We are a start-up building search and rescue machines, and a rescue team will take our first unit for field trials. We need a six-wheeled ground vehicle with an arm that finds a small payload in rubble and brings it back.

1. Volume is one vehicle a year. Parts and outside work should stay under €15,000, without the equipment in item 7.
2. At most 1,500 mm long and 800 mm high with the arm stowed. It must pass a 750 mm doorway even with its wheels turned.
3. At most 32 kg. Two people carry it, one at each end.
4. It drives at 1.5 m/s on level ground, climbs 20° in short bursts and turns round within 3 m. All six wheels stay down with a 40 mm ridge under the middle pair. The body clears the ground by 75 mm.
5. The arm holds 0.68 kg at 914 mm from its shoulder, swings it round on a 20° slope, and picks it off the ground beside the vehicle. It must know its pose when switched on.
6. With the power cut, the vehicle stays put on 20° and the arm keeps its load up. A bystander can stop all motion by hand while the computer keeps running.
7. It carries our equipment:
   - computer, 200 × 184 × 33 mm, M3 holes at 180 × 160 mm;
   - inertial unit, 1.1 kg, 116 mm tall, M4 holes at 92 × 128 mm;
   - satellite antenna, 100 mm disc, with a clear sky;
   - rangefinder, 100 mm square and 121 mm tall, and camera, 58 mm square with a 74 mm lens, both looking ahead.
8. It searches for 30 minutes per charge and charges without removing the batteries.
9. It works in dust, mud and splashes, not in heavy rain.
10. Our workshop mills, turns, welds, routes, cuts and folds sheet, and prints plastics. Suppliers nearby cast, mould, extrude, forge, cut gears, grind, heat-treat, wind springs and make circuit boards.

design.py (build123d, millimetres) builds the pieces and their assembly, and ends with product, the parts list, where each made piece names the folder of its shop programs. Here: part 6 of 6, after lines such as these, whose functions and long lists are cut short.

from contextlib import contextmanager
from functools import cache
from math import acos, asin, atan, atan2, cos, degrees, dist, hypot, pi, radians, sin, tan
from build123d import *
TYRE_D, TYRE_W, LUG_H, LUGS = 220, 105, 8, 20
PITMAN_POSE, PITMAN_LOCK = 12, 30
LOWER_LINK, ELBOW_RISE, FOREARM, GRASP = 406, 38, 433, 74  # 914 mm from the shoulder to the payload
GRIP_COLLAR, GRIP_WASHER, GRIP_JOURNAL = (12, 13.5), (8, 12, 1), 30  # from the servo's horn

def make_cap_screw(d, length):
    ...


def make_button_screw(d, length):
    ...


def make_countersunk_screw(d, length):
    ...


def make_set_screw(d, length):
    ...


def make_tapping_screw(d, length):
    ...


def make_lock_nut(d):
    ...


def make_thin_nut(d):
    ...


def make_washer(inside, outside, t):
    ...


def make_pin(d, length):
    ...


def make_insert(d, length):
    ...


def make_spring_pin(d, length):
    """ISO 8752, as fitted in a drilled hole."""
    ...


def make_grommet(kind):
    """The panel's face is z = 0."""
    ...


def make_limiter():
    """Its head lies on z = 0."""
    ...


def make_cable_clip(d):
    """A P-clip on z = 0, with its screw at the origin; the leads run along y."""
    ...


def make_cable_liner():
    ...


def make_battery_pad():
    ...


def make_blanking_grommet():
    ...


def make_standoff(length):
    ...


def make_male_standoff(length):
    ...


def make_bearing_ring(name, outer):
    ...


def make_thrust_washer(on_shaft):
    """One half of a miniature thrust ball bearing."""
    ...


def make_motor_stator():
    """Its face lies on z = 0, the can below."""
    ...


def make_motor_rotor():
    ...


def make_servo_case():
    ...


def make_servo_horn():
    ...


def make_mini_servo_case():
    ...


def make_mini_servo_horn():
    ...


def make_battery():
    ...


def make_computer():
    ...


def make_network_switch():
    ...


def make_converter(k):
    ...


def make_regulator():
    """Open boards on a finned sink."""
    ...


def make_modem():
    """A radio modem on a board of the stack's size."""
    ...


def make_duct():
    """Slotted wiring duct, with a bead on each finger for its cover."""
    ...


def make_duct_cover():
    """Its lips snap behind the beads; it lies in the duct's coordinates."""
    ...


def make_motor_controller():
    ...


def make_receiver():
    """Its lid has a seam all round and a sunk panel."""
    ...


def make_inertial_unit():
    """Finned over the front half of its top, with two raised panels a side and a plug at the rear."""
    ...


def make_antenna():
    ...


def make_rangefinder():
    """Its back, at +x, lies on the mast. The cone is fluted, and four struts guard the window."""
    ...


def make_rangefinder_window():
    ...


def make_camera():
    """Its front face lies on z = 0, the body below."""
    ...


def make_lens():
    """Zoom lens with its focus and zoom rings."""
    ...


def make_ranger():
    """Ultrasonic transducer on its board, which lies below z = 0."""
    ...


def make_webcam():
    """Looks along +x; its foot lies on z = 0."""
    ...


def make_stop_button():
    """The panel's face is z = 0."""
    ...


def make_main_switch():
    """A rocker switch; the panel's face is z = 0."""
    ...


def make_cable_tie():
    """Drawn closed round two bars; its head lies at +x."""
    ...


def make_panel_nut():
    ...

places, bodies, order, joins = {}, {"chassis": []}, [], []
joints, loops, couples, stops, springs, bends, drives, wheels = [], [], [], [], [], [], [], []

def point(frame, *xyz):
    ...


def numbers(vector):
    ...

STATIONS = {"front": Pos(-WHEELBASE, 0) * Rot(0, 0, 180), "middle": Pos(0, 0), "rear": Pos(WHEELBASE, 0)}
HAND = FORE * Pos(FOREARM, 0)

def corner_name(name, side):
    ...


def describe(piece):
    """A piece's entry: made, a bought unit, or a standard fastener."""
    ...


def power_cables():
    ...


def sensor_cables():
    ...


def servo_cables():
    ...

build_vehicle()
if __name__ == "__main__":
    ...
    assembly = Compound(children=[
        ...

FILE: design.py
        *[place * make_spring_pin(3, 12) for place in places["Spring pin 3x12"]],  # Spring pin 3x12
        *[place * make_spring_pin(3, 14) for place in places["Spring pin 3x14"]],  # Spring pin 3x14
        *[place * make_spring_pin(3, 16) for place in places["Spring pin 3x16"]],  # Spring pin 3x16
        *[place * make_spring_pin(3, 18) for place in places["Spring pin 3x18"]],  # Spring pin 3x18
        *[place * make_spring_pin(3, 20) for place in places["Spring pin 3x20"]],  # Spring pin 3x20
        *[place * make_spring_pin(3, 22) for place in places["Spring pin 3x22"]],  # Spring pin 3x22
        *[place * make_grommet("bulkhead") for place in places["Bulkhead grommet"]],  # Bulkhead grommet
        *[place * make_grommet("tunnel") for place in places["Tunnel grommet"]],  # Tunnel grommet
        *[place * make_grommet("mast") for place in places["Mast grommet"]],  # Mast grommet
        *[place * make_grommet("deck") for place in places["Deck grommet"]],  # Deck grommet
        *[place * make_blanking_grommet() for place in places["Blanking grommet"]],  # Blanking grommet
        *[place * make_cable_liner() for place in places["Cable liner"]],  # Cable liner
        *[place * make_battery_pad() for place in places["Battery pad"]],  # Battery pad
        *[place * make_washer(*GRIP_WASHER) for place in places["Thrust washer"]],  # Thrust washer
        *[place * make_cable_tie() for place in places["Cable tie"]],  # Cable tie
        *[place * make_cable_clip(4) for place in places["Cable clip 4"]],  # Cable clip 4
        *[place * make_cable_clip(7) for place in places["Cable clip 7"]],  # Cable clip 7
        *[place * make_cable_clip(9) for place in places["Cable clip 9"]],  # Cable clip 9
        *[place * make_limiter() for place in places["Limiter"]],  # Limiter
        *[place * make_washer(5.3, 15, 1.2) for place in places["Large washer M5"]],  # Large washer M5
        *[place * make_standoff(10) for place in places["Standoff 10"]],  # Standoff 10
        *[place * make_standoff(25) for place in places["Standoff 25"]],  # Standoff 25
        *[place * make_male_standoff(25) for place in places["Male standoff 25"]],  # Male standoff 25
        *[place * make_bearing_ring("6900", True) for place in places["Bearing 6900 outer ring"]],  # Bearing 6900 outer ring
        *[place * make_bearing_ring("6900", False) for place in places["Bearing 6900 inner ring"]],  # Bearing 6900 inner ring
        *[place * make_bearing_ring("6801", True) for place in places["Bearing 6801 outer ring"]],  # Bearing 6801 outer ring
        *[place * make_bearing_ring("6801", False) for place in places["Bearing 6801 inner ring"]],  # Bearing 6801 inner ring
        *[place * make_bearing_ring("6804", True) for place in places["Bearing 6804 outer ring"]],  # Bearing 6804 outer ring
        *[place * make_bearing_ring("6804", False) for place in places["Bearing 6804 inner ring"]],  # Bearing 6804 inner ring
        *[place * make_bearing_ring("684", True) for place in places["Bearing 684 outer ring"]],  # Bearing 684 outer ring
        *[place * make_bearing_ring("684", False) for place in places["Bearing 684 inner ring"]],  # Bearing 684 inner ring
        *[place * make_bearing_ring("6713", True) for place in places["Bearing 6713 outer ring"]],  # Bearing 6713 outer ring
        *[place * make_bearing_ring("6713", False) for place in places["Bearing 6713 inner ring"]],  # Bearing 6713 inner ring
        *[place * make_bearing_ring("6703", True) for place in places["Bearing 6703 outer ring"]],  # Bearing 6703 outer ring
        *[place * make_bearing_ring("6703", False) for place in places["Bearing 6703 inner ring"]],  # Bearing 6703 inner ring
        *[place * make_thrust_washer(True) for place in places["Thrust bearing shaft washer"]],  # Thrust bearing shaft washer
        *[place * make_thrust_washer(False) for place in places["Thrust bearing housing washer"]],  # Thrust bearing housing washer
        *[place * make_motor_stator() for place in places["Motor stator"]],  # Motor stator
        *[place * make_motor_rotor() for place in places["Motor rotor"]],  # Motor rotor
        *[place * make_servo_case() for place in places["Servo case"]],  # Servo case
        *[place * make_servo_horn() for place in places["Servo horn"]],  # Servo horn
        *[place * make_mini_servo_case() for place in places["Mini servo case"]],  # Mini servo case
        *[place * make_mini_servo_horn() for place in places["Mini servo horn"]],  # Mini servo horn
        *[place * make_battery() for place in places["Battery"]],  # Battery
        *[place * make_motor_controller() for place in places["Motor controller"]],  # Motor controller
        *[place * make_receiver() for place in places["Radio receiver"]],  # Radio receiver
        *[place * make_computer() for place in places["Computer"]],  # Computer
        *[place * make_network_switch() for place in places["Network switch"]],  # Network switch
        *[place * make_converter(0) for place in places["Converter 12 V"]],  # Converter 12 V
        *[place * make_converter(1) for place in places["Converter 5 V"]],  # Converter 5 V
        *[place * make_regulator() for place in places["Servo regulator"]],  # Servo regulator
        *[place * make_modem() for place in places["Radio modem"]],  # Radio modem
        *[place * make_duct() for place in places["Wiring duct"]],  # Wiring duct
        *[place * make_duct_cover() for place in places["Duct cover"]],  # Duct cover
        *[place * make_inertial_unit() for place in places["Inertial unit"]],  # Inertial unit
        *[place * make_antenna() for place in places["Antenna"]],  # Antenna
        *[place * make_rangefinder() for place in places["Rangefinder"]],  # Rangefinder
        *[place * make_rangefinder_window() for place in places["Rangefinder window"]],  # Rangefinder window
        *[place * make_camera() for place in places["Camera"]],  # Camera
        *[place * make_lens() for place in places["Lens"]],  # Lens
        *[place * make_ranger() for place in places["Ultrasonic ranger"]],  # Ultrasonic ranger
        *[place * make_webcam() for place in places["Webcam"]],  # Webcam
        *[place * make_stop_button() for place in places["Stop button"]],  # Stop button
        *[place * make_main_switch() for place in places["Main switch"]],  # Main switch
        *[place * make_panel_nut() for place in places["Panel nut M16"]],  # Panel nut M16
        *[place * make_button_screw(3, 5) for place in places["Button screw M3x5"]],  # Button screw M3x5
        *[place * make_button_screw(3, 8) for place in places["Button screw M3x8"]],  # Button screw M3x8
        *[place * make_button_screw(3, 10) for place in places["Button screw M3x10"]],  # Button screw M3x10
        *[place * make_button_screw(3, 30) for place in places["Button screw M3x30"]],  # Button screw M3x30
        *[place * make_button_screw(4, 10) for place in places["Button screw M4x10"]],  # Button screw M4x10
        *[place * make_button_screw(4, 12) for place in places["Button screw M4x12"]],  # Button screw M4x12

        *[place * make_button_screw(4, 16) for place in places["Button screw M4x16"]],  # Button screw M4x16
        *[place * make_button_screw(4, 20) for place in places["Button screw M4x20"]],  # Button screw M4x20
        *[place * make_button_screw(4, 45) for place in places["Button screw M4x45"]],  # Button screw M4x45
        *[place * make_button_screw(5, 10) for place in places["Button screw M5x10"]],  # Button screw M5x10
        *[place * make_button_screw(5, 16) for place in places["Button screw M5x16"]],  # Button screw M5x16
        *[place * make_button_screw(5, 25) for place in places["Button screw M5x25"]],  # Button screw M5x25
        *[place * make_cap_screw(2, 4) for place in places["Cap screw M2x4"]],  # Cap screw M2x4
        *[place * make_cap_screw(2, 6) for place in places["Cap screw M2x6"]],  # Cap screw M2x6
        *[place * make_cap_screw(2, 8) for place in places["Cap screw M2x8"]],  # Cap screw M2x8
        *[place * make_cap_screw(2, 25) for place in places["Cap screw M2x25"]],  # Cap screw M2x25
        *[place * make_cap_screw(2.5, 8) for place in places["Cap screw M2.5x8"]],  # Cap screw M2.5x8
        *[place * make_cap_screw(2.5, 14) for place in places["Cap screw M2.5x14"]],  # Cap screw M2.5x14
        *[place * make_cap_screw(3, 16) for place in places["Cap screw M3x16"]],  # Cap screw M3x16
        *[place * make_cap_screw(3, 20) for place in places["Cap screw M3x20"]],  # Cap screw M3x20
        *[place * make_cap_screw(4, 30) for place in places["Cap screw M4x30"]],  # Cap screw M4x30
        *[place * make_cap_screw(4, 55) for place in places["Cap screw M4x55"]],  # Cap screw M4x55
        *[place * make_cap_screw(4, 60) for place in places["Cap screw M4x60"]],  # Cap screw M4x60
        *[place * make_cap_screw(5, 14) for place in places["Cap screw M5x14"]],  # Cap screw M5x14
        *[place * make_cap_screw(5, 16) for place in places["Cap screw M5x16"]],  # Cap screw M5x16
        *[place * make_cap_screw(5, 20) for place in places["Cap screw M5x20"]],  # Cap screw M5x20
        *[place * make_cap_screw(5, 30) for place in places["Cap screw M5x30"]],  # Cap screw M5x30
        *[place * make_countersunk_screw(3, 8) for place in places["Countersunk screw M3x8"]],  # Countersunk screw M3x8
        *[place * make_countersunk_screw(3, 14) for place in places["Countersunk screw M3x14"]],  # Countersunk screw M3x14
        *[place * make_countersunk_screw(3, 20) for place in places["Countersunk screw M3x20"]],  # Countersunk screw M3x20
        *[place * make_countersunk_screw(4, 12) for place in places["Countersunk screw M4x12"]],  # Countersunk screw M4x12
        *[place * make_countersunk_screw(5, 16) for place in places["Countersunk screw M5x16"]],  # Countersunk screw M5x16
        *[place * make_insert(4, 8) for place in places["Insert M4x8"]],  # Insert M4x8
        *[place * make_insert(5, 9.5) for place in places["Insert M5x9.5"]],  # Insert M5x9.5
        *[place * make_lock_nut(3) for place in places["Lock nut M3"]],  # Lock nut M3
        *[place * make_lock_nut(4) for place in places["Lock nut M4"]],  # Lock nut M4
        *[place * make_lock_nut(5) for place in places["Lock nut M5"]],  # Lock nut M5
        *[place * make_lock_nut(6) for place in places["Lock nut M6"]],  # Lock nut M6
        *[place * make_lock_nut(8) for place in places["Lock nut M8"]],  # Lock nut M8
        *[place * make_pin(3, 12) for place in places["Pin 3x12"]],  # Pin 3x12
        *[place * make_pin(4, 24) for place in places["Pin 4x24"]],  # Pin 4x24
        *[place * make_set_screw(4, 6) for place in places["Set screw M4x6"]],  # Set screw M4x6
        *[place * make_tapping_screw(2.2, 6.5) for place in places["Tapping screw 2.2x6.5"]],  # Tapping screw 2.2x6.5
        *[place * make_tapping_screw(3.5, 13) for place in places["Tapping screw 3.5x13"]],  # Tapping screw 3.5x13
        *[place * make_tapping_screw(3.5, 16) for place in places["Tapping screw 3.5x16"]],  # Tapping screw 3.5x16
        *[place * make_thin_nut(5) for place in places["Thin nut M5"]],  # Thin nut M5
        *[place * make_thin_nut(6) for place in places["Thin nut M6"]],  # Thin nut M6
        *[place * make_washer(4.3, 9, 0.8) for place in places["Washer M4"]],  # Washer M4
        *[place * make_washer(6.4, 12, 1.6) for place in places["Washer M6"]],  # Washer M6
        *[place * make_washer(8.4, 16, 1.6) for place in places["Washer M8"]],  # Washer M8
    ])

    level = {f"{corner_name(name, side)} suspension": 0 for name in STATIONS for side in (-1, 1)}
    product = {
        "name": "Six-wheeled search and rescue vehicle with arm",
        "yearly": 1,
        "pieces": {piece: describe(piece) for piece in places},
        "bodies": bodies,
        "joins": joins,
        "joints": joints,
        "stops": stops,
        "loops": loops,
        "couples": couples,
        "springs": springs,
        "bends": bends,
        "drives": drives,
        "tools": [{"on": "Gripper core-1", "at": numbers(point(HAND, GRASP, 0, 0)), "payload_kg": 0.68}],
        "rolls": {"along": [-1, 0, 0], "wheels": wheels},
        # Rails. Two 11.1 V packs in parallel feed the power board, each through its own 40 A fuse and a flat twin lead (red, 6 mm2, 50 A). They stay in the vehicle
        #   and are charged together, 5 A each, from the socket in the rear hood (red, 0.75 mm2), each through a 7.5 A fuse at the pack. From the board's fuses, each through a relay:
        #   drive, 11.1 V 40 A on a 70 A relay that closes after a precharge, to the motor controller (red, 4 mm2), 2 x 20 A, and on to both motors and their Hall sensors (blue);
        #   servos and brake, 11.1 V 10 A, to the servo regulator and on to the controller board (orange): at their torque limits 8 A when driving, 6 A when the arm works;
        #   electronics, 11.1 V 10 A, to both converters (red): 12 V 8 A for computer, switch and inertial unit, 5 V 5 A for the controller board.
        # The main switch feeds all three relays' coils. Either stop button, on the top deck or in the rear hood, opens those of drive and servos (yellow).
        #   Should the drive's relay stick, the servos' one still closes the brake, and the controller sees that and shuts the throttle.
        # The controller board's transistor holds the brake open, 0.6 A from the servos' rail (brown): a stop, a blown fuse or parking lets its springs close it.
        #   Leadscrews and worms hold base, shoulder, elbow and jaw without current; wrist and camera have only their gears' friction.
        # Controller board: five outlets of the servo bus, each fused at 3 A (black; each servo has its driver inside), to both steering servos (2.7 A at their limit), the base,
        #   pan and tilt in a chain, and shoulder, elbow, wrist and jaw in a chain. The absolute encoders of base, shoulder and elbow lie in these chains;
        #   the jaw finds its zero by closing on its pad. Six rangers in two chains (green); receiver in, throttle and current limit out, and the packs' voltage from the power board (white);
        #   the modem (grey) and its antenna (black), for commands and telemetry.
        # Computer: controller board, inertial unit and webcam (grey); the switch, which also feeds rangefinder and camera with 12 V (blue);
        #   the video antenna (black), by which both cameras' pictures reach the operator. The satellite antenna's coaxial lead (black) goes to the inertial unit.
        # The loom lies in the covered ducts; from there it passes the end bulkheads' grommets and the clips, and keeps 20 mm from the prop shafts.
        "cables": power_cables() + sensor_cables() + servo_cables(),
        "order": order,
        "show": [
            {"move": {"roll": 300, "middle axle": -round(degrees(300 / (TYRE_D / 2))), "front steering": -PITMAN_POSE, "rear steering": PITMAN_POSE, "camera pan": 30, **level}, "seconds": 1.2},
            {"move": {"shoulder": 95, "elbow": 70, "base": 60, "camera pan": 70, "camera tilt": 20}, "seconds": 1.2},
            {"move": {"shoulder": 178, "elbow": 94, "wrist": 90, "camera tilt": -15}, "seconds": 1.2},
            {"move": {"jaw": 70}, "seconds": 0.6},
            {"move": {"shoulder": 80, "elbow": 60, "base": 110, "wrist": 0, "camera pan": 0, "camera tilt": 0}, "seconds": 1.3},
            {"move": {"roll": 0, "middle axle": 0, "front steering": 0, "rear steering": 0, **level}, "seconds": 1},
        ],
        "spec": {"grams": 25000, "volts": 11.1},
    }
